# Autonomous floor scrubber-dryer

**Who and why**
- Hospitals and other public buildings wash long corridors every day and lack night staff. They need a robot that scrubs and dries hard floors by itself, among people.

**Cleaning targets**
- 24 V battery machine; 3 hours a charge at a mean 600 W; up to 1 m/s
- Scrubbed path at least 550 mm, dried in the same pass, also in bends of 1.2 m radius
- At least 200 N on the brushes over floor waves of 5 mm up or down
- At least 35 litres of clean and 28 litres of dirty water

**Size and ground**
- At most 850 mm wide in straight running, 950 long, 1,250 high
- At most 250 kg, with both tanks full
- Ramps of 1 in 12; door sills 10 mm high, bevelled 1 in 2

**Safety**
- Stops from full speed within 0.8 m on a wet floor
- Stops before stairs
- A hand stop cuts the drive and stays latched
- One person can push the dead machine away

**Care**
- Brushes and wiping blades change without tools
- Nothing taken out in service weighs over 25 kg
- Wet floors, detergent, daily wiping down

**Must fit**
- Our dock: two sprung contacts, 300 mm apart and 230 mm above the floor, meeting the machine's rear. Their arms reach over cleaning gear behind it.

**Making and cost**
- 300 a year, middle-priced: cost matters, but downtime matters more
- We are a small sheet-metal and machine-building firm. We can pay for steel moulds only for parts up to about 350 mm long.

---

## What the floor and the load ask

The machine is estimated at 150 kg empty. If it is refilled without being drained, it carries 41 + 32 = 73 kg of water: 223 kg, or 2,190 N.

- **Ramp:** 2,190 × 0.083 + 2 % rolling drag = 226 N.
- **Nose load:** with the centre of gravity some 190 mm ahead of the drive axle (estimate), a nose castor 489 mm ahead carries at most 2,190 × 190/489 = 850 N on the level at steady speed. A 1 in 2 bevel then needs about 425 N of push.
- **Energy:** 600 W × 3 h = 1,800 Wh.

## Where a wheel can run between brushes

The footprint is capped, so the water goes upward and the cleaning gear shares the floor with the wheels.

| Choice | Alternative | Why it loses |
|---|---|---|
| Two 270 mm discs, 344 apart | One 550 mm disc | Its drag, 0.4 × 245 N × 0.18 m = 18 N m, turns the machine off its line; two opposed discs cancel theirs |
| Two driven rear wheels, steered by speed difference | One steered drive wheel | The ramp needs 226 N × 0.07 m = 16 N m from one 15 N m hub, plus a steering motor |
| Recovery tank in a pocket of the clean tank | One tank behind the other | With centres 250 apart, 32 kg of moving water shifts the balance of the 191 kg machine by 42 mm, over 8 % of the wheelbase |
| Brush deck pressed through springs | Rigid screw actuator | A self-locking screw cannot give way to a 5 mm wave |

The discs leave a 78 mm lane at floor level, where the nose castor runs. A 140 mm brush behind them scrubs that lane and laps each disc by 29. The path is 610 mm.

## Driving, and keeping weight on the driven wheels

Each bought hub servo gives 15 N m, 23 at peak, on a 140 mm tyre: 429 N for the pair, 657 N at peak. The rated force covers the ramp, and the peak the nose castor's push at the sill. Wet tyres grip with only 0.2 × 1,340 N = 268 N, though, so a wet sill needs a run-up, whose speed is to be worked out; the drive wheels' own climb has less to spare and is to be tested. Its 2 N m brake acts through 9:1, so the pair holds 514 N against the ramp's 182 N.

Two side castors steady the machine. Fixed ones could lift a drive wheel on uneven ground, so they stand on trailing arms: the wheels drop 8 and rise 20. The spring is squeezed by 11 mm at 14.4 N/mm, which is 158 N; at the wheel that is 158 × 84/110 = 121 N.

The wheel brackets are 8 mm steel. If the whole weight came on the drive wheels, each would take 1,100 N × 46 mm = 50.6 N m. Over the 76 mm section above the axle that is 62 MPa, against a yield of 235; shocks and weld fatigue are still to be worked out.

## Pressing the brushes evenly

Four 130 mm links keep the deck level. A 500 N actuator lifts its 170 N and pushes against a bridge that rides up two posts on springs. At work the bridge stands 10 mm up, so 170 N of weight and 75 N of spring reach the floor. The springs give 5 N/mm together, so a 5 mm dip leaves 220 N. A load cell lets the controller hold the mean.

With friction of 0.4, half the load on a disc needs 0.4 × 122 N × 0.11 m = 5.4 N m; its gear motor gives 6. On a 5 mm rise it is 5.9, too close on an assumed friction, which has to be measured. Magnets hold the discs and a hexagon drives them.

## Drying wider than it scrubs

The rear blade is 743 mm wide. In a 1.2 m bend, taken at the middle of the drive axle, its outer end runs at 1,576 mm radius and the outer disc's edge at 1,567, so it covers the track by 9 mm. Some 2° of swing would use that up, so the blades' drag must be worked out against the centring springs.

It stands out past the body and will catch door frames. A yoke therefore lets it swing 25° each way against two springs, together 1.5 N m a degree, onto buffered steel stops. Open slots under two star knobs let a snagged beam pull out. With the beam off, both blades change by hand: knurled thumb screws clamp them, eight behind and six in front, where socket screws would need a key. Guide wheels that were raised as the blades wore must go back down for new ones, though, and their screws do take a key; clamps closed by hand must replace them, as the heads of thumb screws don't fit at their 12 mm spacing. The beam's hose clip takes a screwdriver, so the hose stays on until a hand-closed clip is fitted.

A second 500 N actuator lifts it by a crank. With at most 10 kg on a 127 mm arm and 37 mm of leverage at the bottom, it needs about 340 N. Its slotted eye lets the squeegee float on the floor. A 300 W vacuum motor draws the water up a 32 mm hose.

## Materials for 300 a year

| Pieces | Material | Process and what it asks |
|---|---|---|
| Frame, castor arms, deck | Mild steel S235 | Laser-cut and welded; tabs and cut widths space the parts, bores are reamed after welding |
| Links, yoke, carrier, bridge | S235, zinc plated | Laser-cut, folded or welded |
| Squeegee beam and straps | Stainless 304 | Cut and rolled to arcs |
| Large covers | ABS, 3 mm | Vacuum formed: cheap moulds, sides with draft, openings routed |
| Side covers, console; handle ends; basket | ABS; PA6-GF30; PP | Injection moulded, within the 350 mm limit |
| Tanks, lid | HDPE, 6 and 8 mm | Rotomoulded: 1° draft, round edges, screw-in inserts |
| Hubs, clevises, spring guides | Aluminium 6061 | Turned or milled |
| Sensor bezels | PA12 | Laser-sintered, as slanted sockets would need slides in a mould |
| Blades | Natural rubber | Die-cut |

Rotomouldings scatter by 1 %, about 5 mm over the tank's height. Shims from 0 to 10 mm bring both tank tops level; slots and wide holes take up the rest.

## Stopping, and seeing the stairs

The lidar looks out of a slot above the bumper. Its stop field reaches 1,100 mm at full speed: 64 to the nose, 150 for response, 570 of skid (friction 0.2, 45 % of the weight on braked wheels) and 316 to spare.

Down a wet 1 in 12 ramp that grip is 0.2 × 0.45 × 2,190 = 197 N against the slope's 182 N, so from full speed the machine would slide on for metres. It therefore slows to 0.3 m/s before each ramp marked on its map, and keeps to that on the way down. The stop field otherwise shrinks with the speed, but down ramps it keeps its full 1,100 mm.

That alone isn't enough: 15 N of spare grip is too little to count on, as the slope also takes weight off the drive wheels. They need tyres with a wet friction of about 0.3, which would give 0.3 × 0.45 × 2,190 = 296 N. Which tread reaches that has to be found by braking tests on a wet ramp; a softer one will wear faster.

The nose drop sensor looks 25° down and meets the floor about 815 mm ahead of the nose castor's contact, against 720 mm to stop. The stop button opens both the motor contactor and the wheel drive's torque-off inputs, and latches. The bumper's safety edge is for creeping speed only.

## Supply, cables and hoses

The 25.6 V, 100 Ah battery holds 2,560 Wh. It weighs 22 kg and slides out through the rear door on acetal strips.

Boards stand upright behind the shield, with a cable lane down the middle and a splash guard above. Cables to the moving deck and squeegee have free loops. The suction hose is 785 mm long between cuffs that come at most 755 apart. The clean tank fills at the back, away from the electronics.

## Building and servicing it

1. Weld and coat the frame; fit wheels and castors.
2. Hang the brush deck, then the squeegee's yoke and links.
3. Fit pump, tanks and vacuum unit, then electronics and battery.
4. Close the covers, fit handle, cap, lid and console.
5. Attach beam and discs.

The vacuum motor comes down and out of the rear door, but only after silencer, battery and strap. That costs downtime, so it stays open: the swap has to be timed, and the buyer asked whether the tank space is worth it.

## Check against the brief

| Target | Verdict |
|---|---|
| 24 V, 3 h at 600 W | Met: 2,560/600 = 4.3 h |
| 1 m/s | Met: 137 rpm on 140 mm |
| 550 mm path | Met: 610 |
| Dry in 1.2 m bends | To be tested; 9 mm of cover |
| 200 N on the brushes | Met: 220 N in a 5 mm dip |
| 35 and 28 litres | Met: just over 40 and 31, to be confirmed by filling |
| 850 × 950 × 1,250 | Met: 743 × 860 × 1,100, squeegee in line |
| 250 kg | 223 estimated; to be weighed |
| Ramp, sill | Torque suffices for the ramp; a wet sill is missed without a run-up; the sill, and grip on both, to be tested |
| Stop in 0.8 m | Missed down a wet ramp, where even from 0.3 m/s these tyres may not stop it; on the level 0.72 calculated, to be tested |
| Stairs | To be tested |
| Latched hand stop | Met |
| Push when dead | Levers free the brakes without power; effort to be tested with the locked deck down: 44 N of rolling and 98 N of brush drag, plus the squeegee's |
| No tools | Met for the discs, held by magnets, and for the blades, held by thumb screws, while the guide wheels stay as they were. Missed once those were raised for wear: setting them back for new blades takes a key |
| 25 kg | Met: battery 22 |
| Dock | Met: 300 apart, 230 high |
| Wet floors, detergent, wiping | Not shown: hub motors, brush motors and lift actuators need a stated sealing class, then a spray test |
| Cost | Not costed |

Weak spots:

- At 1 l/min the clean water lasts about 40 minutes, so it is refilled several times a charge. Without night staff that is unsolved: the dock needs water and a drain, and the machine couplings to them, or the buyer must say who refills.
- The dirty tank fills first if over 78 % of the water is picked up.
- Fully swung, the squeegee reaches 467 mm to one side.

The model below doesn't yet have the guide wheels' hand clamps, the hand-closed hose clip or the grippier tyres. I won't release it before all are in and the tyres have passed on a wet ramp, at the ramp speed and with the full stop field.

design.py (build123d, millimetres) builds the pieces and their assembly, and ends with product, the parts list, where each made piece names the folder of its shop programs. Its other words: bodies: what moves as one, the first standing still; joins: how the copies of a body hold; joints: a tree, each at 0 in the pose drawn; stops: copies that meet at the end of a range; loops: pins that close a linkage; couples: gears, screws, belts and cables; rolls: how it runs on the floor; springs: their two ends; cables: drawn only; order: each copy with the way it comes from, and how far; show: about six seconds of the product at work; along: threaded on before the wire is fixed; bends: pressed aside as the other moves; yearly: how many are made in a year; spec: the ratings, loads, sizes and flows of such a product; drives: what moves each axis; tools: tool points with their payload; unit: two parts of one bought reducer or screw. Part 1 of 6:

FILE: design.py
"""Autonomous twin-disc scrubber-dryer. The nose points to -y; the robot's left is +x."""

import math
from functools import cache

from build123d import *


# ---- Outer form
WALL, SEAM, BOND = 3, 1.5, 0.2  # cover sheet, gap between covers, glue line
INSIDE_R, ROOT_R = 1.6, 0.8  # in the injection mouldings: half a wall between walls, a quarter at bosses
BODY_HALF, LEAN, TOE = 286, 1.7, 1.5  # half width at the floor; the sides lean in and converge forward
NOSE_Y, NOSE_R, NOSE_BOW = -352, 126, 700
BACK_Y, BACK_LEAN, BACK_R = 329, 2.6, 45
SHIELD_Y, SHIELD_LEAN, SHIELD_TOE, SHIELD_BOW = -372, 4.5, 7, 1000
SHIELD_CORNERS = ((300, 133), (1100, 155))  # height, corner radius
BUMPER_HALF, BUMPER_Y, BUMPER_R, BUMPER_BOW, BUMPER_TOE = 272, -371, 106, 750, -7
BUMPER_ROWS, BUMPER_LEAN = ((0, 0), (188, 8), (212, 26)), 2.4  # height, set-back
BUMPER_LOW, BUMPER_BACK = 59, -202
LIP_ROWS, LIP_BACK, EDGE_LEAD = ((61, -1), (65, -4.5), (85, -4), (90, 0.5)), -226, (-130, 75)
NOSE_LOW, SKIRT_TOP, TANK_Z, RIM_Z, DOOR_Y, DOOR_LOW = 261, 281, 462, 1009, 266, 158
RIM = ((-340, 943), (-122, RIM_Z, 450), (400, RIM_Z))  # y, z, radius: the top edge of shield and sides
SHIELD_EDGE = ((-72, 1040), (-95, 738, 70), (-226, 582, 400), (-323, 446, 8), (-400, 446))
BAND_EDGE = ((-40, 1040), (-66, 722, 80), (-228, 538, 400), (-314, 413, 14), (-400, 413))
BAND_LAP = ((-90, 1040), (-113, 745, 60), (-241, 592, 300), (-300, 495, 12), (-400, 495))  # under the shield
BAND_TUCK = 3  # under the surround
SURROUND_EDGE = ((62, 1040), (47, 420, 900), (34, NOSE_LOW, 78), (-400, NOSE_LOW))
SKIRT_EDGE = ((-200.5, 58), (151, 50, 6), (168, 141, 70), (DOOR_Y - SEAM, 151), (DOOR_Y - SEAM, SKIRT_TOP), (-200.5, SKIRT_TOP))
SIDE_COVER_EDGE = ((63, RIM_Z), (56, 716, 2), (220, 835, 40), (246, 866, 20), (246, 940, 20), (238, RIM_Z))
BEVEL_SIDE = (  # y, z of the bevel's outer crease; y, z of its inner edge
    (-21, 1045, -40, 1045), (-28, 955, -47, 955), (-35, 865, -54, 865), (-42, 785, -61, 785), (-50, 725, -68, 730),
    (-68, 681, -85, 700), (-108, 635, -123, 657), (-150, 586, -162, 613), (-192, 534, -199, 571), (-228, 485, -230, 533),
    (-257, 442, -255, 499), (-281, 409, -277, 467), (-300, 393, -296, 439),
)
BEVEL_FRONT = ((200, 388, 178, 418), (160, 388, 145, 413), (110, 388, 100, 413), (55, 388, 50, 413), (0, 388, 0, 413))  # the same in x, z
CROWN_X = (0, 56, 104, 148, 192, 236, 280)
CROWN = (  # rows across the top, from nose to tail: y, z at each CROWN_X
    ((-309, 938), (-307, 939), (-302, 941), (-290, 946), (-272, 948), (-250, 937), (-230, 915)),
    ((-298, 964), (-296, 965), (-289, 967), (-275, 972), (-254, 973), (-232, 963), (-212, 943)),
    ((-291, 992), (-288, 992), (-279, 994), (-259, 999), (-233, 998), (-209, 985), (-190, 962)),
    ((-281, 1025), (-278, 1025), (-266, 1026), (-238, 1030), (-205, 1019), (-182, 1001), (-165, 977)),
    ((-255, 1050), (-252, 1050), (-238, 1049), (-207, 1049), (-175, 1031), (-150, 1010), (-135, 987)),
    ((-205, 1066), (-203, 1066), (-194, 1065), (-168, 1057), (-137, 1036), (-112, 1016), (-100, 994)),
    ((-110, 1074), (-108, 1073), (-100, 1069), (-88, 1059), (-70, 1041), (-55, 1022), (-50, 1001)),
    ((20, 1075), (20, 1075), (20, 1072), (20, 1062), (20, 1045), (20, 1027), (20, 1007)),
    ((110, 1074), (110, 1074), (110, 1072), (110, 1064), (110, 1048), (110, 1029), (110, 1009)),
    ((170, 1066), (170, 1066), (170, 1065), (170, 1060), (170, 1047), (170, 1029), (170, 1009)),
    ((220, 1046), (220, 1046), (220, 1046), (220, 1045), (220, 1039), (220, 1027), (220, 1009)),
    ((260, 1027), (260, 1027), (260, 1027), (260, 1027), (260, 1026), (260, 1021), (260, 1008)),
    ((300, 1012), (300, 1012), (300, 1012), (300, 1012), (300, 1012), (300, 1011), (300, 1004)),
)
POD_ROWS = ((1008, 114, -281, -160, 52), (1076, 52, -268, -200, 16))  # height, half width, front, back, corner
POD_SEAM = ((49, 1036), (36, 1072), (-36, 1072), (-49, 1036), (49, 1036))  # x, z
BROW, BROW_ZS, BROW_DRAFT, BROW_R = (172, -294, 112, 600), (966, 1033), 4, 18  # half width, front, corner, bow
GROOVE, LEVEL_SCALE = (2, 0.6), ((-71, 359), (-64, 598), (-78, 598))  # width, depth; the scale's line and its top tick in y, z
CORNER_SENSOR, CORNER_SEAT, CORNER_FLARE = (42, 64), 3, 58  # the sensor's seat stands out so far, and its flanks lean so much
LID_HALF, LID_FRONT, LID_BACK, LID_R, LID_Z, LID_WALL = 186, -165, 176, 32, 1016, 6
RECESS_Z, RECESS_DEPTH, RECESS_TAPER = 800, 29, 8.4
RECESS_MOUTH, RECESS_FLOOR = (-110, 94, 86), (6, 60, 81)  # low edge, its half width, high edge
CAMERA_WINDOW, CAMERA_WINDOW_Z = (84, 38, 4), 828
DEPTH_CAMERA, DEPTH_CAMERA_SCREWS, CAMERA_LEAD = (78, 24, 24), ((-22.5, 0), (22.5, 0)), (15, 8)  # the lead's way passes a USB-C plug, 12.4 x 6.5
CAMERA_HIGH, CAMERA_KNEE, CAMERA_LOW, CAMERA_TILT = 62, 38, 25, 41  # upper camera and the housing's knee above RECESS_Z; lower camera past the knee
COLOUR_CAMERA_Z, PORT_X, PORT_Z, NOSE_SENSOR_Z, CORNER_X, CORNER_Z, DOME_Y = 919, 135, 656, 345, 236, 351, -244
SENSOR_HOLE = 22
OVAL_BEZEL, BEZEL_H, WINDOW_T, BEZEL_RIM, BEZEL_STEM = (56, 37), 4, 2, 7, 9
BARREL, BARREL_PITCH, BARREL_L, DROP_TILT, DROP_AIM, LENS_BACK = 12, 1, 24, 25, -4, 4.5  # the drop sensors look down by DROP_TILT, at the floor 730 to 990 away
FLOOR_SENSOR_AT, FLOOR_SENSOR_Z, FLOOR_SENSOR_L = (100, -320), 40, 75
LEVEL_Y, LEVEL_Z, LEVEL_TILT, LEVEL_SLOT = 15.5, 710.5, -1.4, (45, 567, 16)
LEVEL_CHANNEL, LEVEL_PORTS, LEVEL_SCREWS, LEVEL_TUBE, LEVEL_SEAM = (54, 590, 30), (-221, 268), (-180, 230), 18, -144
LEVEL_LOOSE_SCREW = -100
SIDE_LIGHT_Y, SIDE_LIGHT_Z, SIDE_LIGHT_TILT, SIDE_LIGHT = -65, 880, -4.6, (12, 220)
FRONT_LIGHT_Z, FRONT_LIGHT = 431, (254, 13)
BAND_SCREW, BAND_SPACER = (-131, 672), (16, 11)
HATCH_AT, HATCH = (183, 213), (90, 51, 6)
SIDE_POD_AT, SIDE_POD, SIDE_POD_ROLL = (191, 909, 14), (46, 88, 24), 42  # y, z, stand-out; width, length, depth
SIDE_RIDGE, SIDE_RIDGE_PEAK = ((134, 786), (222, 858), (212, 884), (180, 868)), (202, 862, 5)  # it runs out from under the pod
SIDE_CAMERA, SIDE_CAMERA_AT, SIDE_CAMERA_STEM = (34, 74, 4), (1, -2), 12
SIDE_COVER_SCREWS, SIDE_COVER_BOSS = ((231, 985), (74, 750)), (76, 989)
SLOT_RIB_Z, SLOT_RIB_H, STATIC_WIRE_AT = 233, 14, (-233, -51)
STATIC_WIRE_D, STATIC_WIRE_TRAIL = 3, (20, 60)  # radius and angle of its end on the floor

# ---- Frame
THICK, MEDIUM, THIN = 8, 6, 5  # steel plate
BASE_Z, BASE_FRONT, SHELF_Z, NOSE_PLATE_Z = 170, -95, 268, 100
BASE_TOP, SHELF_TOP, TANK_DECK_Z = BASE_Z + THICK, SHELF_Z + THIN, TANK_Z - THIN
CHEEK_X = 45  # inner face of keels, deck lugs, yoke and carrier cheeks
POST, POST_X, POST_YS = 30, 205, (-77, 262)
RAIL, RAIL_SCREWS, PANEL_RAIL_AT, DOOR_RAIL_ZS = (206, 22), (-93, 93), (158, 450), (169, 450)
RAIL_SCREW_DROP, STAY_Z, STAY_FRONT = 3, 288, 110
SLOT_WALL = ((-267, -203), (-50, -279), (50, -279), (267, -203))
LIDAR_Y, LIDAR_Z, LIDAR_SCREWS, LIDAR_BRACKET_SCREWS = -312, 180, ((-20, -20), (20, 20), (-20, 20), (20, -20)), ((-16, -24), (16, -24))
BRACKET_T, BRACKET_W, BRACKET_H, BRACKET_FOOT, BRACKET_HOLE = 2, 30, 30, 38, 28
BATTERY, BATTERY_Y, BATTERY_PAD, STRAP_FOOT_X = (348, 339, 200), 79, 5, 194
BATTERY_BACK, BATTERY_PLUG_X, BATTERY_PLUG_Z = BATTERY_Y + BATTERY[1] / 2, -110, BASE_TOP + BATTERY_PAD + 150
PAD_X, PAD_ENDS, PAD_SCREW_YS = 120, (-88, 308), (-50, 110, 270)
STRAP_Y, STRAP_FOAM = BATTERY_Y - 16, (3, 2)  # the foam free, and squeezed
CLEAR = {3: 3.4, 4: 4.5, 5: 5.5, 6: 6.6, 8: 9}

# ---- Running gear
WHEEL_D, WHEEL_Y, WHEEL_X, WHEEL_FACE, WHEEL_COVER_D, WHEEL_PCD = 140, 221, 215, 64, 120, 100
AXLE_D, AXLE_FLATS, HUB_RATIO, RELEASE = 16, 14, 9, 30  # RELEASE: how far the brake lever lifts
LEVER_Z, LEVER_SENSOR_AT, LEVER_SENSOR_GAP, LEVER_SENSOR_L = 8, (-64, 0), 2, 35
CASTOR_D, CASTOR_H, CASTOR_TRAIL, CASTOR_PLATE = 75, 100, 26, (67, 77, 2.5)
CASTOR_HOLES = [(x, y) for x in (-25.75, 25.75) for y in (-30.75, 30.75)]  # 61.5 x 51.5 top plate pattern
NOSE_CASTOR_Y, SIDE_CASTOR_X, SIDE_CASTOR_Y = -294, 180, 10
ARM_PIVOT, ARM_INSIDE, ARM_T, ARM_RANGE = (-74, 78), 42, 5, (-4, 10)  # trailing arms: the wheels drop 8 and rise 20
LUG_X, LUG_TAB = ARM_INSIDE - 1.8, (-8, 18)  # a lug's outer face, and the ends of its tab from the pivot
CASTOR_SPRING = dict(wire=4, outer=32, active_coils=8, free_length=76, fitted_length=BASE_Z - CASTOR_H - ARM_T)

# ---- Links and actuators
LINK, LINK_W, LINK_GAP, PIN, BUSH_D, BUSH_GAP = 130, 26, 40, 10, 12, 1.5  # each bush has 0.5 of play to either side, for the scatter of the weldments
LINK_X = CHEEK_X + THICK + BUSH_GAP
CLEVIS, CLEVIS_GAP, CLEVIS_BASE, CLEVIS_PIN = (40, 30, 10), 19, 8, 30  # CLEVIS: width, length, height beyond the pin
CRANK_PIN = 42  # the crank's clevis is longer, for the rod that runs on past its pin
PULL_SHUT, PUSH_SHUT = 155, 165  # pin to pin: the squeegee's actuator, the deck's

# ---- Brush deck
DISC_X, DISC_Y, DISC_D, DISC_Z = 172, -195, 270, 8
CENTRE_Y, CENTRE_D = -80, 140  # a small brush behind the discs scrubs the lane between them and laps each by 29
BRUSH_AXES = ((-DISC_X, DISC_Y), (DISC_X, DISC_Y), (0, CENTRE_Y))
DISC_PLATE_D, DISC_PLATE_Z, DISC_PLATE_T, DISC_BORE, TROUGH, WATER_R = 190, 37, 12, 44, (53, 68, 8), 63
KEEPER_T, KEEPER_PCD, HUB_D, HUB_FLANGE, HUB_HEX, HUB_NOSE = 3, 84, 72, 10, 32, 12
HUB_Z, SHAFT_D, KEY, MAGNET, MAGNET_PCD = DISC_PLATE_Z + DISC_PLATE_T + KEEPER_T, 15, 5, (12, 4), 54  # DIN 6885 key
PILOT_PROFILE = ((7.5, -12), (15, -0.5), (15, 0))  # it finds a disc that is offered 8 off centre
DECK_Z, DECK_RANGE, DECK_PIVOT, DECK_DROP = 66, (-28, 32), (-170, 94), 12
DECK_TOP = DECK_Z + THICK
KEEL_PIVOT = (DECK_PIVOT[0] + math.sqrt(LINK**2 - DECK_DROP**2), DECK_PIVOT[1] + DECK_DROP)
MOTOR_SCREWS = [(x, y) for x in (-32, 32) for y in (-30, 70)]
CENTRE_SCREWS = [(x, y) for x in (-30, 30) for y in (-30, 30)]
PUSH_Y, PUSH_OUT, LOAD_CELL_H = -198, DECK_RANGE[1], 40
PUSH_LOW = DECK_TOP + CLEVIS_PIN
PUSH_HIGH = PUSH_LOW + PUSH_SHUT + PUSH_OUT
BRIDGE_Z = PUSH_HIGH + CLEVIS_PIN + LOAD_CELL_H
BRIDGE_T, BRIDGE_POSTS, BRIDGE_POST_H, GUIDE_FLANGE, POST_BOSS_D = 4, ((-96, 0), (96, 0)), 80, 3, 24
# At work the bridge rides DECK_SET above the shelf: 170 N of weight and 75 N of spring on the brushes, and 5 N more for each mm that the floor rises
DECK_FLOAT, DECK_SET = 24, 10
DECK_SPRING = dict(wire=2, outer=18, active_coils=14, free_length=77, fitted_length=BRIDGE_POST_H - BRIDGE_T - 1 - GUIDE_FLANGE)
DECK_SPRING_Z = SHELF_TOP + BRIDGE_T + 1

# ---- Squeegee
SQUEEGEE_LIFT, BLADE_H, BLADE_T, BEAM_WALL, BEAM_WALL_H, BEAM_T, BLADE_STRAP = 54, 54, 4, 4, 30, 5, (2, 24)
BEAM_Z = SQUEEGEE_LIFT + BLADE_H
BEAM_TOP, BEAM_HALF, STRAP_SCREW_Z = BEAM_Z + BEAM_T, 362, BEAM_Z - 14
REAR_ARC_Y, REAR_ARC_R, REAR_SPAN, REAR_BLADE_SPAN, REAR_SCREWS = -182, 632, 33, 35.5, (-30, -22, -13, -4.5, 4.5, 13, 22, 30)
FRONT_ARC_Y, FRONT_ARC_R, FRONT_SPAN, FRONT_BLADE_SPAN, FRONT_SCREWS, FRONT_NOTCHES = -453, 867, 22, 25, (-21, -12.5, -4, 4, 12.5, 21), range(-18, 19, 4)
SUCTION_D, SUCTION_Y, KNOB_X, KNOB_Y = 32, 434, 95, 427
SPIGOT_L, SPIGOT_TOP = 45, BEAM_Z + 46
ROLLER_D, ROLLER_W, END_ROLLER_AT, GUIDE_X, GUIDE_AT = 50, 11.6, (339, 345), 200, (459, 82)
GUIDE_SCREW_ZS, GUIDE_SET = (94, 106), (-2, 6)  # the guide wheels are set by so much as the blades wear
SWING_Y, SWING, SWING_POST_D, SWING_HUB, SWING_HUB_Z, SWING_FLANGE = 30, 25, 25, (40, 28, 57), 103, (70, 8)
SWING_POST_SCREWS = ((27, 0), (-27, 0), (0, -27))
YOKE_BACK, YOKE_TOP, YOKE_PIVOT, PULL_Z, PULL_SLOT = 56, 150, (215, 75), 125, 12
CARRIER_PIVOT = (YOKE_PIVOT[0] + math.sqrt(LINK**2 - (SQUEEGEE_LIFT / 2) ** 2), YOKE_PIVOT[1] + SQUEEGEE_LIFT / 2)
PULL_FRONT = YOKE_BACK + THICK + CLEVIS_PIN
PULL_BACK = PULL_FRONT + PULL_SHUT
# Two opposed springs hold the squeegee in line with 1.5 N m a degree: it gives way to a knock, but hardly to the drag in a bend
CENTRING_XS, CENTRING_Y, CENTRING_Z, RUBBER_STOP = (68, 232), 140, 156, (20, 30)
STOP_CHANNEL, STOP_CHANNEL_L, SWING_STOP, SWING_STOP_AT = (40, 20, 5), 36, (25, 18), (98, 147)  # U 40 x 20 x 5; y, z where the buffer meets the cheek
ROLL_Y, ROLL_Z, ROLL_BAR, BEAM_ROLL = 377, 136, (30, 20), 3  # the beam rocks about this axis to follow the floor
CARRIER_TOP = BEAM_TOP + MEDIUM

# ---- Tanks and water
TANK_WALL, TANK_DRAFT, TANK_FRONT, FLANK, SCOOP = 6, 1, -168, 36, 32  # FLANK, SCOOP: how far these lie in from the side
TANK_EDGE = 8
# The mouldings scatter by 1 %. Shims from 0 to 10, picked at assembly, bring both tanks' tops to RIM_Z; slots, and wide holes under thick washers, take up the rest
SHIM, SLOT_PLAY, WIDE_HOLE, FOOT_HOLE = 5, 4, 10, 13
TANK_LOW = TANK_Z + SHIM
WASHER, FOOT_WASHER = (15, 5.3, 2), (23, 8.4, 4)  # DIN 7349 M5 and DIN 6340 M8: outside, bore, thickness
POCKET, POCKET_Y, POCKET_Z, FLOOR_FALL = (376, 310, 40), 27, 585, 2  # the floor falls to the drain; POCKET_Z holds at the standpipe
RECOVERY_WALL, MOUTH, MOUTH_Y = 8, (264, 228, 25), 36
TANK_LITRES = (41, 32)  # clean water up to the filler's lip, dirty water up to its level switch, both rounded up
SMALL_INSERT, LARGE_INSERT = (5, 8, 10), (8, 12, 13)  # inner thread, outer thread, length
INSERT_HOLES = {SMALL_INSERT: (6.8, 16, 12), LARGE_INSERT: (10.2, 22, 16)}  # drill, its depth, the tap's depth
FILLER_AT, FILLER_D, FILLER_RUN = (186, 850), 56, ((0, 0, -TANK_WALL), (0, 0, 22), (0, 26, 48))  # in the back, far from the electrics
OUTLET_AT, EMPTY_AT, BOSS_THREAD, BOSS_HOLE, BOSS_H = (229, 150), (229, 212), 20.96, 28, 12  # welded bosses, G1/2 to ISO 228
TANK_FEET = [(x, y) for x in (-180, 180) for y in (-30, 205)]
VACUUM_Y, VACUUM_H, VACUUM_PCD, VACUUM_PAD, STANDPIPE = 112, 100, 116, 6, (40, 547, 962)  # pipe: diameter, bottom, top
VACUUM_Z, VACUUM_BORE, VACUUM_HATCH, EXHAUST = TANK_DECK_Z + VACUUM_PAD, 98, 140, (36, 95, 32)  # exhaust: diameter, reach, height
VACUUM_PLATE_SCREWS = [(x, y) for x in (-72, 72) for y in (-48, 48)]
FLOAT_X, FLOAT_D, FLOAT_SEAT, FLOAT_CAGE = 64, 42, 32, 76  # the cage hangs beside the standpipe
INLET_X, INLET_Z, INLET_Y, INLET_BEND, INLET_LOW, HOSE_Y = -70, 968, 138, 64, 800, 252
HOLDER_Z, HOLDER_SCREW, HOLDER_CABLE_Y, CUFF = 850, (28, 20), 206, (28, 12)  # screw: x, drop; cuff: length on the pipe, and beyond it
DRAIN_AT, DRAIN_TURN, DRAIN_DROP, DRAIN_TAIL = (56, 128), 22, 24, (44, 72)
DRAIN_LOOP_Z, DRAIN_END = 945, (104, 266, 660)  # the hose is 800 long, and reaches the floor behind the squeegee
FULL_X, FULL_Z, GROMMET = 58, 928, 3
PORT_HOLE, PIPE_HOLE = LEVEL_TUBE + 2 * GROMMET, SUCTION_D + 2 * GROMMET
PUMP_AT, VALVE_AT, PUMP_SCREWS, VALVE_SCREWS = (165, -200), (-150, -254), ((-36, 0), (36, 0)), ((0, -28), (0, 28))
NOZZLE_H, ORIFICE = 34, 1.2
BASKET, BASKET_WELL, BASKET_AT = (92, 120, 58), (76, 104, 70), (-78, 75, 932)  # above its step, below it, and where the step rests
CRADLE_SCREWS = ((-36, 952), (-36, 982))
SILENCER_AT, SILENCER_SCREWS = (0, 232), ((-52, 22), (52, 22))

# ---- Top
CAP_BRACKET_YS, CAP_BRACKET_H, CAP_BRACKET_HOLE, CAP_SLOPE = (0, 130), 27, 51, 23
CONSOLE_HALF, CONSOLE_EDGE = 145, ((192, 1061), (274, 1028))
CONSOLE_PLATE_SCREWS, CONSOLE_SCREWS, SWITCH_X, SCREEN = ((-160, 204), (160, 204)), ((-86, 258), (86, 258)), 116, (150, 74)
HINGE_X, HINGE_Y, HINGE_Z, HINGE_SCREWS, LID_SCREWS = 60, LID_BACK + 5, 1061, ((-14, -22), (14, -22)), ((-33, -22), (33, -22))
GRIP_Y, GRIP_Z, GRIP_SCREWS = -118, 1060, ((-74, 0), (74, 0))
GRIP_SEAT, GRIP_WELL = (184, 30, GRIP_Y, GRIP_Z), (100, 66, GRIP_Y + 14, GRIP_Z - 20)  # the lid's hand recess: width, length, y, floor
HANDLE_D, HANDLE_AT, HANDLE_HALF, HANDLE_END_X, HANDLE_SCREWS = 25, (294, 982), 174, 150, ((184, 988), (204, 968))
HANDLE_BACK, HANDLE_EDGE = 311, ((286, 944, 8), (313, 964), (313, 1006, 8))
CONTACT_X, CONTACT_Z, CONTACT, CONTACT_SHANK = 150, 230, (40, 10), (14, 5)  # the dock's sprung arms reach over the squeegee, on both sides of its hose
DOCK_CAMERA_AT, REAR_SONAR_AT, REAR_SENSOR_AT = (-75, 280), (175, 345), (175, 410)

# ---- Electronics
PANEL_Y, PANEL_T, PANEL_HALF = -189, 3, 178
PANEL_FOOT_SCREWS, PANEL_TOP_SCREWS, PANEL_SLOT = ((-30, -208), (30, -208)), ((-70, 1032), (70, 1032)), 10
PANEL_SHOULDER, PANEL_HEAD = 995, (90, 1047)  # height; half width and height
GUARD_SCREWS, TANK_TIE_SCREWS = ((-70, -148), (70, -148)), ((-70, -98), (70, -98))  # the splash guard also holds the recovery tank in its pocket
GUARD_ARCH, GUARD_SEAL = ((178, 1027.5), (123, 1058.5, 235)), (8, 6, 9)  # x, z, radius, 7 under the cap; the seal's width, grip and bead
MODULE_W, LANE_Y, LANE_SLOT = 120, -238, (90, 30, 10)
SMALL_PASS, LARGE_PASS = 20, 30  # holes for cable grommets
MODULES = {  # x, z, height, depth, cooling fins
    "Terminal block": (-110, 526, 72, 36, 0),
    "Wheel drive": (-110, 630, 80, 32, 7),
    "Brush drive": (-110, 742, 80, 32, 7),
    "Navigation computer": (-110, 870, 110, 46, 10),
    "Precharge unit": (110, 493, 20, 26, 0),
    "Field controller": (110, 558, 50, 48, 0),
    "Safety relay": (110, 636, 45, 48, 0),
    "Converter": (110, 880, 60, 30, 5),
}
BAY_X, BAY_Z = -203, 365
BAY_MODULES = {"Fuse block": (104, BAY_Z, 80, 36, 0), "Contactor": (200, BAY_Z, 56, 48, 0)}  # the same, with y for x
DOOR_MODULES = {"Charge guard": (20, 226, 40, 26, 0)}
ALL_MODULES = MODULES | BAY_MODULES | DOOR_MODULES
HATCH_SWITCH, HATCH_SWITCH_SCREWS = (245, HATCH_AT[0], 208), ((-26, 0), (26, 0))
BOARD, BOARD_AT, BOARD_STAND = (120, 130, 1.6), (110, 742), 8
BOARD_SCREWS = [(x, y) for x in (-55, 55) for y in (-60, 0, 60)]
BOARD_PLUGS = {
    "supply": (45, -52), "deck lift": (45, -30), "squeegee lift": (45, -6), "pump": (45, 14), "valve": (45, 28), "lights": (45, 46),
    "CAN in": (-40, -56), "CAN out": (-24, -56), "load cell": (-38, 56), "levels": (-20, 56), "vacuum": (-4, 56),
}

SIDES = (-1, 1)  # right, left
X, Y, Z = Vector(1, 0, 0), Vector(0, 1, 0), Vector(0, 0, 1)
ON, UNDER = (Align.CENTER, Align.CENTER, Align.MIN), (Align.CENTER, Align.CENTER, Align.MAX)
CUT, KEEP = Mode.SUBTRACT, Mode.INTERSECT


# ---- Sketches and basic features
def tan(angle):
    return math.tan(math.radians(angle))


def side_x(y, z):
    return BODY_HALF + y * tan(TOE) - z * tan(LEAN)


def shield_y(z):
    return SHIELD_Y + z * tan(SHIELD_LEAN)


def back_y(z):
    return BACK_Y - z * tan(BACK_LEAN)


def outline(corners, grow=0):
    """A face through corners (u, v) or (u, v, radius)."""
    points = [c[:2] for c in corners]
    turn = sum(a[0] * b[1] - a[1] * b[0] for a, b in zip(points, points[1:] + points[:1]))
    with BuildSketch() as face:
        Polygon(*(points if turn > 0 else points[::-1]), align=None)
        for u, v, radius in (c for c in corners if len(c) > 2):
            fillet(face.vertices().sort_by_distance((u, v, 0))[0], radius)
        if grow:
            offset(amount=grow, kind=Kind.INTERSECTION)
    return face.sketch


def both(half):
    """The corners of a symmetric outline, from those of its right half."""
    return [*half, *((-c[0], *c[1:]) for c in reversed(half) if c[0])]


def rounded(width, height, radius, at=(0, 0), turn=0):
    with BuildSketch() as face:
        with Locations(at):
            RectangleRounded(width, height, radius, rotation=turn)
    return face.sketch


def disc(diameter, at=(0, 0)):
    with BuildSketch() as face:
        with Locations(at):
            Circle(diameter / 2)
    return face.sketch


def circle_of(diameter, count, start=0):
    return [swung((diameter / 2, 0), (0, 0), start + k * 360 / count) for k in range(count)]


def swung(point, about, angle):
    arm = (Vector(point) - Vector(about)).rotate(Axis.Z, angle)
    return about[0] + arm.X, about[1] + arm.Y


def shifted(points, u, v):
    return [(p[0] + u, p[1] + v) for p in points]


def pivots(lower):
    """The two pins at one end of a pair of parallel links."""
    return [lower, (lower[0], lower[1] + LINK_GAP)]


def plate(face, thickness, *holes):
    """A flat piece on z = 0. Each set of holes is (diameter, points)."""
    with BuildPart() as part:
        extrude(face, amount=thickness, dir=Z)
        for diameter, points in holes:
            with Locations(*points):
                Cylinder(diameter / 2, thickness, align=ON, mode=CUT)
    return part.part


def turned(corners):
    """A round piece about z, from the corners (r, z) of its half section."""
    with BuildPart() as part:
        with BuildSketch(Plane.XZ):
            add(outline(corners))
        revolve(axis=Axis.Z)
    return part.part


def tube(outside, bore, length):
    return plate(disc(outside), length, (bore, [(0, 0)]))


def folded(path, thickness, width):
    """Sheet bent along the middle line path (x, z), with an inside radius of one thickness; its width lies about y = 0."""
    points = [Vector(p) for p in path]
    runs = [(b - a).normalized() for a, b in zip(points, points[1:])]
    faces = {side: [] for side in SIDES}
    for point, before, after in zip(points, runs[:1] + runs, runs + runs[-1:]):
        mitre, turn = Z.cross(before + after) / (1 + before.dot(after)), before.cross(after).Z
        for side in SIDES:
            corner = point + mitre * (side * thickness / 2)
            faces[side].append((corner.X, corner.Y, thickness * (1 if side * turn > 0 else 2)) if turn else (corner.X, corner.Y))
    with BuildPart() as part:
        with BuildSketch(Plane.XZ):
            add(outline(faces[1] + faces[-1][::-1]))
        extrude(amount=width / 2, both=True)
    return part.part


def groove(points):
    """An engraved line through points (u, v), in a face that lies on z = 0."""
    width, depth = GROOVE
    with BuildPart() as line:
        with BuildSketch():
            for a, b in zip(map(Vector, points), map(Vector, points[1:])):
                SlotCenterPoint((a + b) / 2, b, width)
        extrude(amount=depth, both=True)
    return line.part


def rolled(radius, thickness, height, span, hole=0, angles=(), hole_z=0, edge=0):
    """A strip curved about z and hanging from z = 0: inside radius, span degrees to each side of +y, radial holes, square or round edges."""
    with BuildPart() as part:
        with BuildSketch(Plane.YZ.rotated((0, 0, -span))) as profile:
            with Locations((radius + thickness / 2, -height / 2)):
                Rectangle(thickness, height)
            if edge:
                fillet(profile.vertices(), edge)
        revolve(axis=Axis.Z, revolution_arc=2 * span)
        for angle in angles:
            with Locations(Rot(0, 0, angle) * Pos(0, radius, hole_z) * Rot(90, 0, 0)):
                Cylinder(hole / 2, 4 * thickness, mode=CUT)
    return part.part


def piped(points, bend, outside, bore):
    """A pipe or hose along straight runs with round bends."""
    with BuildPart() as part:
        with BuildLine() as run:
            FilletPolyline(*points, radius=bend)
        with BuildSketch(Plane(points[0], z_dir=Vector(points[1]) - Vector(points[0]))):
            Circle(outside / 2)
            Circle(bore / 2, mode=CUT)
        sweep(path=run.wire())
    return part.part


def sharp_edges(solid):
    normals = {}
    for face in solid.faces():
        for edge in face.edges():
            normals.setdefault(edge, []).append(face.normal_at(edge @ 0.5))
    return [edge for edge, pair in normals.items() if pair[0].get_angle(pair[-1]) > 30]


def inside_corners(solid):
    """The sharp edges that lie in a hollow between two faces."""
    sharp, normals, found = sharp_edges(solid), {}, []
    for face in solid.faces():
        for edge in (edge for edge in face.edges() if edge in sharp and edge.length > 1):
            normal = face.normal_at(edge @ 0.5)
            if normals.setdefault(edge, normal).cross(normal).dot(edge % 0.5) > 0.1:
                found.append(edge)
    return found


def other_hand(piece):
    with BuildPart() as part:
        add(piece)
        mirror(about=Plane.YZ, mode=Mode.REPLACE)
    return part.part


def facing(point, out, along=None):
    """A place at the point, with its z toward out."""
    return Plane(point, x_dir=along, z_dir=out).location


def upright(point, normal):
    """A place on a wall: z out of it, y up it."""
    return facing(point, normal, Z.cross(normal))


def on_side(side, y, z, inset=0):
    """A place on the body's flat side, with z outward and x to the rear."""
    return facing((side * BODY_HALF, 0, 0), (side, -tan(TOE), tan(LEAN)), (side * tan(TOE), 1, 0)) * Pos(y, side * z, -inset)


def in_side(side, y, z, inset, thickness):
    """The place of a flat piece that lies in the side, the same way up on both sides."""
    return on_side(1, y, z, inset + thickness) if side > 0 else on_side(-1, y, z, inset) * Rot(180, 0, 0)


def on_back(x, z, inset=0):
    return upright(Vector(x, back_y(z), z), Vector(0, 1, tan(BACK_LEAN))) * Pos(0, 0, -inset)


# ---- The outer form, from which the covers are cut
def plan(half, front, back, corner, bow, toe, inset):
    """A level section: straight sides, a bowed front and round corners."""
    with BuildSketch() as face:
        add(outline(both([(half - inset + y * tan(toe), y) for y in (front - 10, back - inset)])))
        with Locations((0, front + bow)):
            Circle(bow - inset, mode=KEEP)
        fillet(face.vertices().sort_by(Axis.Y)[:2], corner - inset)
        fillet(face.vertices().sort_by(Axis.Y)[-2:], BACK_R - inset)
    return face.sketch


@cache
def body_form(inset=0):
    with BuildPart() as form:
        for z in (0, 1100):
            with BuildSketch(Plane.XY.offset(z)):
                add(plan(side_x(0, z), NOSE_Y, back_y(z), NOSE_R, NOSE_BOW, TOE, inset))
        loft(ruled=True)
    return form.part


@cache
def shield_form(inset=0):
    with BuildPart() as form:
        for z, corner in SHIELD_CORNERS:
            with BuildSketch(Plane.XY.offset(z)):
                add(plan(side_x(0, z) - 1, shield_y(z), 400, corner, SHIELD_BOW, SHIELD_TOE, inset))
        loft(ruled=True)
    return form.part


@cache
def bumper_form(inset=0):
    edge = outline([*((back, z) for z, back in BUMPER_ROWS), (200, BUMPER_ROWS[-1][0]), (200, 0)], -inset)
    with BuildPart() as form:
        for corner in edge.vertices().sort_by(Axis.X)[:3]:
            with BuildSketch(Plane.XY.offset(corner.Y)):
                add(plan(BUMPER_HALF, BUMPER_Y, 20, BUMPER_R, BUMPER_BOW, BUMPER_TOE, corner.X))
        loft(ruled=True)
    return form.part


def spot(form, start, way):
    """Where a line from outside meets a form: the point, and the form's normal there."""
    return form.find_intersection_points(Axis(start, way))[0]


def from_side(form, y, z, side=1):
    return spot(form, (500 * side, y, z), (-side, 0, 0))


def from_front(form, x, z):
    return spot(form, (x, -500, z), (0, 1, 0))


def across(face):
    """A side outline (y, z), run through the whole width."""
    with BuildPart() as prism:
        with BuildSketch(Plane.YZ.offset(-400)):
            add(face)
        extrude(amount=800)
    return prism.part


def under_rim(grow=0):
    return outline([(-400, 0), (-400, RIM[0][1]), *RIM, (400, 0)], grow)


def ahead_of(edge, grow=0):
    return outline([*edge, (-400, 1040)], grow)


@cache
def bevel_lines():
    """Points on the crease and on the inner edge of the surround's bevel, from wing to wing."""
    body, shield = body_form(), shield_form(-1.6)
    rows = [(from_side(body, a, b)[0], from_side(shield, c, d)[0]) for a, b, c, d in BEVEL_SIDE]
    rows += [(from_front(body, a, b)[0], from_front(shield, c, d)[0]) for a, b, c, d in BEVEL_FRONT]
    return rows + [tuple(Vector(-p.X, p.Y, p.Z) for p in row) for row in rows[-2::-1]]


@cache
def bevel_form(inset=0):
    """What the bevel takes off the surround, all along the band."""
    rows, sections = bevel_lines(), []
    for k, (crease, edge) in enumerate(rows):
        run = sum(rows[min(k + 1, len(rows) - 1)], Vector()) - sum(rows[max(k - 1, 0)], Vector())
        out = run.cross(edge - crease).normalized()
        out *= math.copysign(1, out.dot(Vector(crease.X, crease.Y, 0)))
        a, b = crease + (crease - edge) * 0.6 - out * inset, edge + (edge - crease) * 0.8 - out * inset
        sections.append((a, b, b + out * 50, a + out * 20))
    rails = [Edge.make_spline(list(points), parameters=list(range(len(rows)))) for points in zip(*sections)]
    flanks = [Face.make_surface_from_curves(a, b) for a, b in zip(rails, rails[1:] + rails[:1])]
    return Solid(Shell([*flanks, *(Face(Wire.make_polygon(sections[k])) for k in (0, -1))]))


@cache
def crown_face(inset=0):
    if not inset:
        return Face.make_surface_from_array_of_points([both([(x, *p) for x, p in zip(CROWN_X, row)][::-1]) for row in CROWN])
    skin = crown_face()
    grid = [[skin.position_at(u / 48, v / 24) for v in range(25)] for u in range(49)]
    down = -inset * math.copysign(1, skin.normal_at(0.5, 0.5).Z)
    return Face.make_surface_from_array_of_points([[p + skin.normal_at(u / 48, v / 24) * down for v, p in enumerate(row)] for u, row in enumerate(grid)], tol=0.08)


@cache
def crown_form(inset=0):
    """The dome that cap and lid share."""
    return Solid.extrude(crown_face(inset), (0, 0, -200 - inset))


def pod_form(inset=0):
    """The hump on the cap that carries the antenna dome."""
    with BuildPart() as form:
        for z, half, front, back, corner in POD_ROWS:
            with BuildSketch(Plane.XY.offset(z - inset)):
                add(outline(both([(half - 0.4 * inset, front + 0.85 * inset, corner - 0.6 * inset), (half - 0.4 * inset, back - 0.5 * inset, corner - 0.6 * inset)])))
        loft(ruled=True)
    return form.part


def pod_seam():
    """A place on the hump's flat front, and the seam's corners on it."""
    (low, _, foot, *_), (high, _, top, *_) = POD_ROWS
    return upright((0, foot, low), Vector(0, low - high, top - foot)), shifted(POD_SEAM, 0, -low)


def brow_form(inset=0):
    """The swelling across the cap's front, under the hump."""
    (half, front, corner, bow), (low, high) = BROW, BROW_ZS
    with BuildPart() as form:
        for z in (low - inset, high - inset):
            with BuildSketch(Plane.XY.offset(z)):
                add(plan(half, front, -60, corner, bow, 0, inset + (z - low) * tan(BROW_DRAFT)))
        loft(ruled=True)
        fillet(form.edges().group_by(Axis.Z)[-1], BROW_R - inset)
    return form.part


@cache
def cap_form(inset=0):
    with BuildPart() as form:
        with Locations((0, 0, 948 - inset)):
            Box(800, 800, 200, align=ON)
        add(body_form(inset), mode=KEEP)
        add(shield_form(inset), mode=KEEP)
        add(crown_form(inset), mode=KEEP)
        add(brow_form(inset))
        add(pod_form(inset))
    return form.part


def lid_outline(grow=0):
    return rounded(2 * (LID_HALF + grow), LID_BACK - LID_FRONT + 2 * grow, LID_R + grow, (0, (LID_FRONT + LID_BACK) / 2))


def on_shield(z, depth=0):
    return upright(Vector(0, shield_y(z) + depth, z), Vector(0, -1, tan(SHIELD_LEAN)))


def recess_corners(size, depth):
    low, wide, high = size
    return [(on_shield(RECESS_Z, depth) * Pos(corner)).position for corner in both([(wide, low), (wide - (high - low) * tan(RECESS_TAPER), high)])]


def recess_form(grow=0):
    """The flared hollow in the shield that the cameras look out of."""
    mouth, floor = recess_corners(RECESS_MOUTH, -1), recess_corners(RECESS_FLOOR, RECESS_DEPTH)
    with BuildPart() as form:
        with Locations(on_shield(RECESS_Z, RECESS_DEPTH) * Pos(0, 0, -grow)):
            Box(400, 400, RECESS_DEPTH + 2 + grow, align=ON)
        for k in range(4):
            split(bisect_by=Plane(floor[k], z_dir=(floor[k] - floor[k - 1]).cross(mouth[k] - floor[k])).offset(grow), keep=Keep.BOTTOM)
        rim = form.faces().sort_by(SortBy.AREA)[-1].edges()
        fillet([edge for edge in form.edges() if edge not in rim], 6 + grow)
    return form.part


@cache
def face_form(inset=0):
    with BuildPart() as form:
        add(shield_form(inset))
        add(recess_form(inset), mode=CUT)
        fillet([edge for edge in sharp_edges(form.part) if edge.distance_to(on_shield(RECESS_Z).position) < 150], 5 - inset)
    return form.part


def corner_seats():
    return [upright(*from_front(body_form(), s * CORNER_X, CORNER_Z)) * Pos(0, 0, CORNER_SEAT) for s in SIDES]


@cache
def surround_form(inset=0):
    (width, height), grow = CORNER_SENSOR, 2 - 0.6 * inset
    with BuildPart() as form:
        add(body_form(inset))
        for seat in corner_seats():
            with BuildSketch(Plane(seat).offset(-inset)):
                RectangleRounded(width + grow, height + grow, (width + grow) / 2 - 1)
            extrude(amount=-12, taper=-CORNER_FLARE)
        add(bevel_form(inset), mode=CUT)
    return form.part


@cache
def skirt_form(inset=0):
    """The bumper's shoulder runs out into the side; x runs to the rear, y up and z outward."""
    with BuildPart() as form:
        with Locations(on_side(1, 0, 0).inverse()):
            add(body_form(inset))
            add(bumper_form(inset))
        with Locations((30, 165, 10)):
            Box(490, 270, 80, mode=KEEP)
    return form.part


# ---- Places on the covers
@cache
def oval_seats():
    return [upright(*from_front(body_form(), 0, NOSE_SENSOR_Z)), *(on_back(s * REAR_SENSOR_AT[0], REAR_SENSOR_AT[1]) for s in SIDES)]


DROP_LENS = Pos(0, DROP_AIM, BEZEL_H - WINDOW_T) * Rot(DROP_TILT, 0, 0) * Pos(0, 0, -LENS_BACK)  # a drop sensor's face in its bezel


@cache
def sensor_places():
    return {
        "Colour camera": [upright(*from_front(shield_form(), 0, COLOUR_CAMERA_Z))],
        "Ultrasonic sensor": [upright(*from_front(shield_form(), s * PORT_X, PORT_Z)) for s in SIDES],
        "Oval bezel": oval_seats(),
        "Corner bezel": corner_seats(),
        "Corner window": [seat * Pos(0, 0, BEZEL_H - WINDOW_T) for seat in corner_seats()],
        "Nose range sensor": [oval_seats()[0] * DROP_LENS],
        "Rear range sensor": [seat * DROP_LENS for seat in oval_seats()[1:]],
        "Corner range sensor": [seat * DROP_LENS for seat in corner_seats()],
        "Floor sensor": below(FLOOR_SENSORS, FLOOR_SENSOR_Z),
        "Antenna dome": [Pos(0, DOME_Y, POD_ROWS[1][0])],
        "Docking camera": [on_back(*DOCK_CAMERA_AT)],
        "Rear ultrasonic sensor": [on_back(s * REAR_SONAR_AT[0], REAR_SONAR_AT[1]) for s in SIDES],
    }


def bracket_place(point, normal, seat, gap=BOND):
    """A cover bracket against the inside of a wall, the top of its foot at height seat; x points inward."""
    inward = -Vector(normal.X, normal.Y, 0).normalized()
    return facing(Vector(point.X, point.Y, seat) + inward * gap, Z, inward)


@cache
def bracket_places():
    body, bumper, band = body_form(WALL), bumper_form(WALL), shield_form(2 * WALL + BOND)
    on_shelf = SHELF_TOP + BRACKET_T
    return {
        "Skirt bracket": [bracket_place(*from_side(body, y, BASE_Z, s), BASE_Z, 0) for s in SIDES for y in (-70, 30, 105)],
        "Surround bracket": [bracket_place(*from_side(body, -112, on_shelf, s), on_shelf) for s in SIDES],
        "Nose bracket": [bracket_place(*from_front(body, x, on_shelf), on_shelf) for x in (-90, 90)],
        "Bumper bracket": [bracket_place(*from_front(bumper, x, NOSE_PLATE_Z), NOSE_PLATE_Z) for x in (-185, -78, 78, 185)],
        "Shield bracket": [bracket_place(*from_front(band, x, TANK_DECK_Z), TANK_DECK_Z) for x in (-90, 90)],
    }


def bracket_holes(name):
    return [tuple((place * Pos(BRACKET_HOLE, 0, 0)).position)[:2] for place in bracket_places()[name]]


def level_place(side):
    return on_side(side, LEVEL_Y, LEVEL_Z, FLANK) * Rot(0, 0, side * LEVEL_TILT + 90 * (1 - side))


def band_screw_place(side):
    point, normal = from_side(shield_form(WALL + BOND), *BAND_SCREW, side)
    return facing(point, normal, Z.cross(normal) * side)


@cache
def band_screw_grip():
    """From the band's face to the tank's flank, along the screw."""
    screw, flank = Plane(band_screw_place(1)), Plane(on_side(1, 0, 0, FLANK))
    return (screw.origin - flank.origin).dot(flank.z_dir) / screw.z_dir.dot(flank.z_dir)


def side_light_place(side):
    return upright(*from_side(shield_form(WALL + BOND), SIDE_LIGHT_Y, SIDE_LIGHT_Z, side)) * Rot(0, 0, side * SIDE_LIGHT_TILT) * Pos(0, 0, 0.1)


def on_recess(up=0, out=0):
    return on_shield(RECESS_Z, RECESS_DEPTH) * Pos(0, up, out)


def camera_faces():
    """The two faces of the camera housing, each at the middle of its window."""
    out = DEPTH_CAMERA[2] + WALL
    return [on_recess(CAMERA_HIGH, out), on_recess(CAMERA_KNEE, out) * Rot(CAMERA_TILT, 0, 0) * Pos(0, -CAMERA_LOW)]


def depth_camera_places():
    return raised(camera_faces(), -WALL)


def camera_back(camera):
    return camera * Pos(0, 0, -DEPTH_CAMERA[2])


def camera_screw_holes(camera):
    return CLEAR[3], [camera_back(camera) * Pos(p) for p in DEPTH_CAMERA_SCREWS]


@cache
def cap_bracket_places():
    """Where the inside of the cap stands CAP_BRACKET_H above the tank."""
    return [bracket_place(*from_side(crown_form(WALL), y, RIM_Z + CAP_BRACKET_H, s), RIM_Z) for s in SIDES for y in CAP_BRACKET_YS]


def side_pod_place():
    """The face of the camera pod on the left side cover, z forward."""
    return Pos(SIDE_POD_AT) * Rot(0, -88, 0) * Rot(0, 0, SIDE_POD_ROLL)


def console_place():
    (front, high), (back, low) = CONSOLE_EDGE
    return facing((0, (front + back) / 2, (high + low) / 2), (0, high - low, back - front), X)


# ---- Covers
def shield_outline():
    return ahead_of(SHIELD_EDGE) & under_rim()


def camera_window(grow=0):
    width, height, corner = CAMERA_WINDOW
    return rounded(width + 2 * grow, height + 2 * grow, corner + grow, (0, CAMERA_WINDOW_Z))


def pierced(shell, wall, holes):
    """Each set of holes is (diameter, places on the wall)."""
    with BuildPart() as part:
        add(shell)
        for diameter, spots in holes:
            with Locations(*spots):
                Cylinder(diameter / 2, 2 * wall + 4, mode=CUT)
    return part.part


def shield_holes():
    camera = depth_camera_places()[0]
    return (SENSOR_HOLE, sensor_places()["Colour camera"] + sensor_places()["Ultrasonic sensor"]), (CAMERA_LEAD[0], [camera_back(camera)]), camera_screw_holes(camera)


def make_shield():
    with BuildPart() as shield:
        add(face_form())
        add(across(shield_outline()), mode=KEEP)
        add(face_form(WALL), mode=CUT)
        with BuildSketch(Plane.XZ):
            add(camera_window())
        extrude(amount=400, mode=CUT)
    return pierced(shield.part, WALL, shield_holes())


def band_outline():
    return (ahead_of(BAND_EDGE, BAND_TUCK) - ahead_of(BAND_LAP)) & under_rim()


def side_light_slot():
    return rounded(7, SIDE_LIGHT[1] - 8, 3.4, (SIDE_LIGHT_Y, SIDE_LIGHT_Z), SIDE_LIGHT_TILT)


def front_light_slot():
    return rounded(FRONT_LIGHT[0] - 8, 7, 3.4, (0, FRONT_LIGHT_Z))

def make_band():
    """The dark gloss frame that the shield is bonded on; it carries the light strips."""
    with BuildPart() as band:
        add(shield_form(WALL + BOND))
        add(across(band_outline()), mode=KEEP)
        add(shield_form(2 * WALL + BOND), mode=CUT)
        add(across(side_light_slot()), mode=CUT)
        with BuildSketch(Plane.XZ):
            add(front_light_slot())
        extrude(amount=400, mode=CUT)
        with Locations(*map(band_screw_place, SIDES)):
            Cylinder(WIDE_HOLE / 2, 10, mode=CUT)
    return band.part


def band_spacer_length():
    return round(band_screw_grip() - WALL - 0.05, 2)


def make_band_spacer():
    """Its foot is mitred to the tank's flank."""
    length = band_spacer_length()
    with BuildPart() as spacer:
        with Locations((0, 0, -length - 2)):
            add(tube(*BAND_SPACER, length + 2))
        split(bisect_by=Plane((0, 0, -length), z_dir=(tan(SHIELD_TOE - TOE), 0, 1)))
    return spacer.part


def make_side_light():
    return plate(rounded(*SIDE_LIGHT, 2), WALL)


def light_span(length):
    return math.degrees(length / 2 / SHIELD_BOW)


def make_front_light():
    return rolled(SHIELD_BOW, WALL, FRONT_LIGHT[1], light_span(FRONT_LIGHT[0]))


def surround_outline():
    return (ahead_of(SURROUND_EDGE) - ahead_of(BAND_EDGE)) & under_rim()


def level_slot():
    return rounded(*LEVEL_SLOT, (LEVEL_Y, LEVEL_Z), LEVEL_TILT)


def make_surround():
    with BuildPart() as surround:
        add(surround_form())
        add(across(surround_outline() - level_slot()), mode=KEEP)
        add(surround_form(WALL), mode=CUT)
        with Locations(oval_seats()[0], *corner_seats()):
            Cylinder(SENSOR_HOLE / 2, 16, mode=CUT)
        with Locations(*[in_side(s, 0, 0, 0, 0) for s in SIDES]):
            add(groove(LEVEL_SCALE), mode=CUT)
    return surround.part


def make_wing_tongue():
    """Bonded inside the top of each wing, it tucks behind the side cover."""
    return plate(rounded(28, 40, 3), 2)


def oval(size, inset=0):
    width, height = size
    return rounded(width - 2 * inset, height - 2 * inset, min(size) / 2 - 1 - inset)


def bezel(size):
    """A rim round a sunk face. Its stem stands in the cover's hole, and the slanted socket in that aims a drop sensor at the floor."""
    with BuildPart() as part:
        for z, inset in ((0.05, 0), (BEZEL_H, 1)):
            with BuildSketch(Plane.XY.offset(z)):
                add(oval(size, inset))
        loft(ruled=True)
        add(turned([*sensor_stem(BEZEL_STEM), (0, 0.05)]))
        with BuildSketch(Plane.XY.offset(BEZEL_H)):
            add(oval(size, BEZEL_RIM))
        extrude(amount=-WINDOW_T, mode=CUT)
        with Locations(DROP_LENS):
            Cylinder(BARREL / 2 - 1, BARREL_L, align=ON, mode=CUT)
            Cylinder(BARREL / 2 + 0.15, BARREL_L, align=UNDER, mode=CUT)
    return part.part


def make_oval_bezel():
    return bezel(OVAL_BEZEL)


def make_corner_bezel():
    return bezel(CORNER_SENSOR)


def make_corner_window():
    """Black acrylic that passes infrared."""
    return plate(oval(CORNER_SENSOR, BEZEL_RIM + BOND), WINDOW_T)


LEVEL_FOOT_ENDS, LEVEL_INSERT_ENDS = (-LEVEL_CHANNEL[1] / 2, LEVEL_SEAM - SEAM), (LEVEL_SEAM, LEVEL_CHANNEL[1] / 2)


def level_holes(low, high):
    sets = (PORT_HOLE + 12, LEVEL_PORTS), (CLEAR[6], LEVEL_SCREWS), (WIDE_HOLE, [LEVEL_LOOSE_SCREW])
    return [(diameter, below([(0, v)], 0)) for diameter, heights in sets for v in heights if low < v < high]


def level_channel(low, high):
    """The lining of the sight tube's slot."""
    width, _, depth = LEVEL_CHANNEL
    with BuildPart() as channel:
        with Locations((0, (low + high) / 2)):
            Box(width, high - low, depth, align=ON)
            with Locations((0, 0, WALL)):
                Box(width - 2 * WALL, high - low, depth, align=ON, mode=CUT)
    return pierced(channel.part, WALL, level_holes(low, high))


def make_level_insert():
    return level_channel(*LEVEL_INSERT_ENDS)


def make_level_foot():
    return level_channel(*LEVEL_FOOT_ENDS)


def cap_opening():
    """Round the lid, and on to the rear for the console."""
    half, front, back, corner = LID_HALF + 2, LID_FRONT - 3.5, LID_BACK + 2, LID_R + 2
    return outline(both([(half, front, corner), (half, back, corner), (CONSOLE_HALF + SEAM, back, 3), (CONSOLE_HALF + SEAM, 320)]))


def make_cap():
    front, seam = pod_seam()
    with BuildPart() as cap:
        add(cap_form())
        add(across(under_rim(SEAM)), mode=CUT)
        extrude(cap_opening(), amount=1200, mode=CUT)
        add(cap_form(WALL), mode=CUT)
        with Locations(*sensor_places()["Antenna dome"]):
            Cylinder(SENSOR_HOLE / 2, 16, mode=CUT)
        with Locations(front):
            add(groove(seam), mode=CUT)
    return cap.part


CAP_BRACKET_PATH = ((CAP_BRACKET_HOLE + 7, BRACKET_T / 2), (10, BRACKET_T / 2), *((x, CAP_BRACKET_H - 1.25 + x * tan(CAP_SLOPE)) for x in (10, -12)))


def make_cap_bracket():
    """Bonded under the cap, and screwed down through the lid's opening."""
    with BuildPart() as bracket:
        add(folded(CAP_BRACKET_PATH, BRACKET_T, BRACKET_W))
        with BuildSketch():
            with Locations((CAP_BRACKET_HOLE, 0)):
                SlotCenterToCenter(SLOT_PLAY / 2, CLEAR[6])
        extrude(amount=BRACKET_T, mode=CUT)
    return bracket.part


def bumper_opening():
    """The bumper's top follows the slot wall and passes round the lidar."""
    return outline(both([(26, LIDAR_Y - 26, 25), (26, -282, 4), (51, -282), (301, -194), (301, -170)]))


def make_bumper():
    with BuildPart() as bumper:
        add(bumper_form())
        add(across(outline([(-400, BUMPER_LOW), (BUMPER_BACK, BUMPER_LOW), (BUMPER_BACK, 300), (-400, 300)])), mode=KEEP)
        add(bumper_form(WALL), mode=CUT)
        extrude(bumper_opening(), amount=300, mode=CUT)
        with Locations(upright(*from_front(bumper_form(), *EDGE_LEAD))):
            Cylinder(4, 10, mode=CUT)  # for the safety edge's lead
    return bumper.part


def make_safety_edge():
    with BuildPart() as lip:
        for z, back in LIP_ROWS:
            with BuildSketch(Plane.XY.offset(z)):
                add(plan(BUMPER_HALF, BUMPER_Y, 20, BUMPER_R, BUMPER_BOW, BUMPER_TOE, back))
        loft(ruled=True)
        split(bisect_by=Plane.XZ.offset(-LIP_BACK))
        add(bumper_form(), mode=CUT)
    return lip.part


def skirt_outline():
    return outline(SKIRT_EDGE) - ahead_of(SURROUND_EDGE, SEAM)


def hatch_opening():
    return rounded(HATCH[0] + 2, HATCH[1] + 2, HATCH[2] + 1, HATCH_AT)


@cache
def make_left_skirt():
    with BuildPart() as skirt:
        add(skirt_form())
        extrude(skirt_outline() - hatch_opening(), amount=40, both=True, mode=KEEP)
        add(skirt_form(WALL), mode=CUT)
    return skirt.part


def make_right_skirt():
    return other_hand(make_left_skirt())


HATCH_MAGNETS = ((-38, 0), (38, 0))


def make_hatch():
    return plate(rounded(*HATCH), WALL)


def make_hatch_frame():
    """Open at the bottom: a push on the hatch's lower edge tips it off its magnets."""
    return plate(outline(both([(0, 16), (30, 16, 4), (30, -10), (47, -10), (47, -30), (58, -30, 3), (58, 38, 6)])), WALL, (8.2, HATCH_MAGNETS))


def make_side_panel():
    face = outline([(0, SKIRT_TOP + SEAM), (DOOR_Y - SEAM, SKIRT_TOP + SEAM), (DOOR_Y - SEAM, TANK_LOW), (0, TANK_LOW)]) - ahead_of(SURROUND_EDGE, SEAM)
    return plate(face, WALL, (CLEAR[6], shifted([(u, -RAIL_SCREW_DROP) for u in RAIL_SCREWS], *PANEL_RAIL_AT)))


def door_vents():
    with BuildSketch() as face:
        with Locations((0, 365)):
            with GridLocations(150, 18, 2, 6):
                SlotOverall(120, 8)
    return face.sketch


def door_screw_places():
    return [on_back(0, z) * Pos(u, -RAIL_SCREW_DROP) for z in DOOR_RAIL_ZS for u in RAIL_SCREWS]


def contact_places():
    return [on_back(s * CONTACT_X, CONTACT_Z) for s in SIDES]
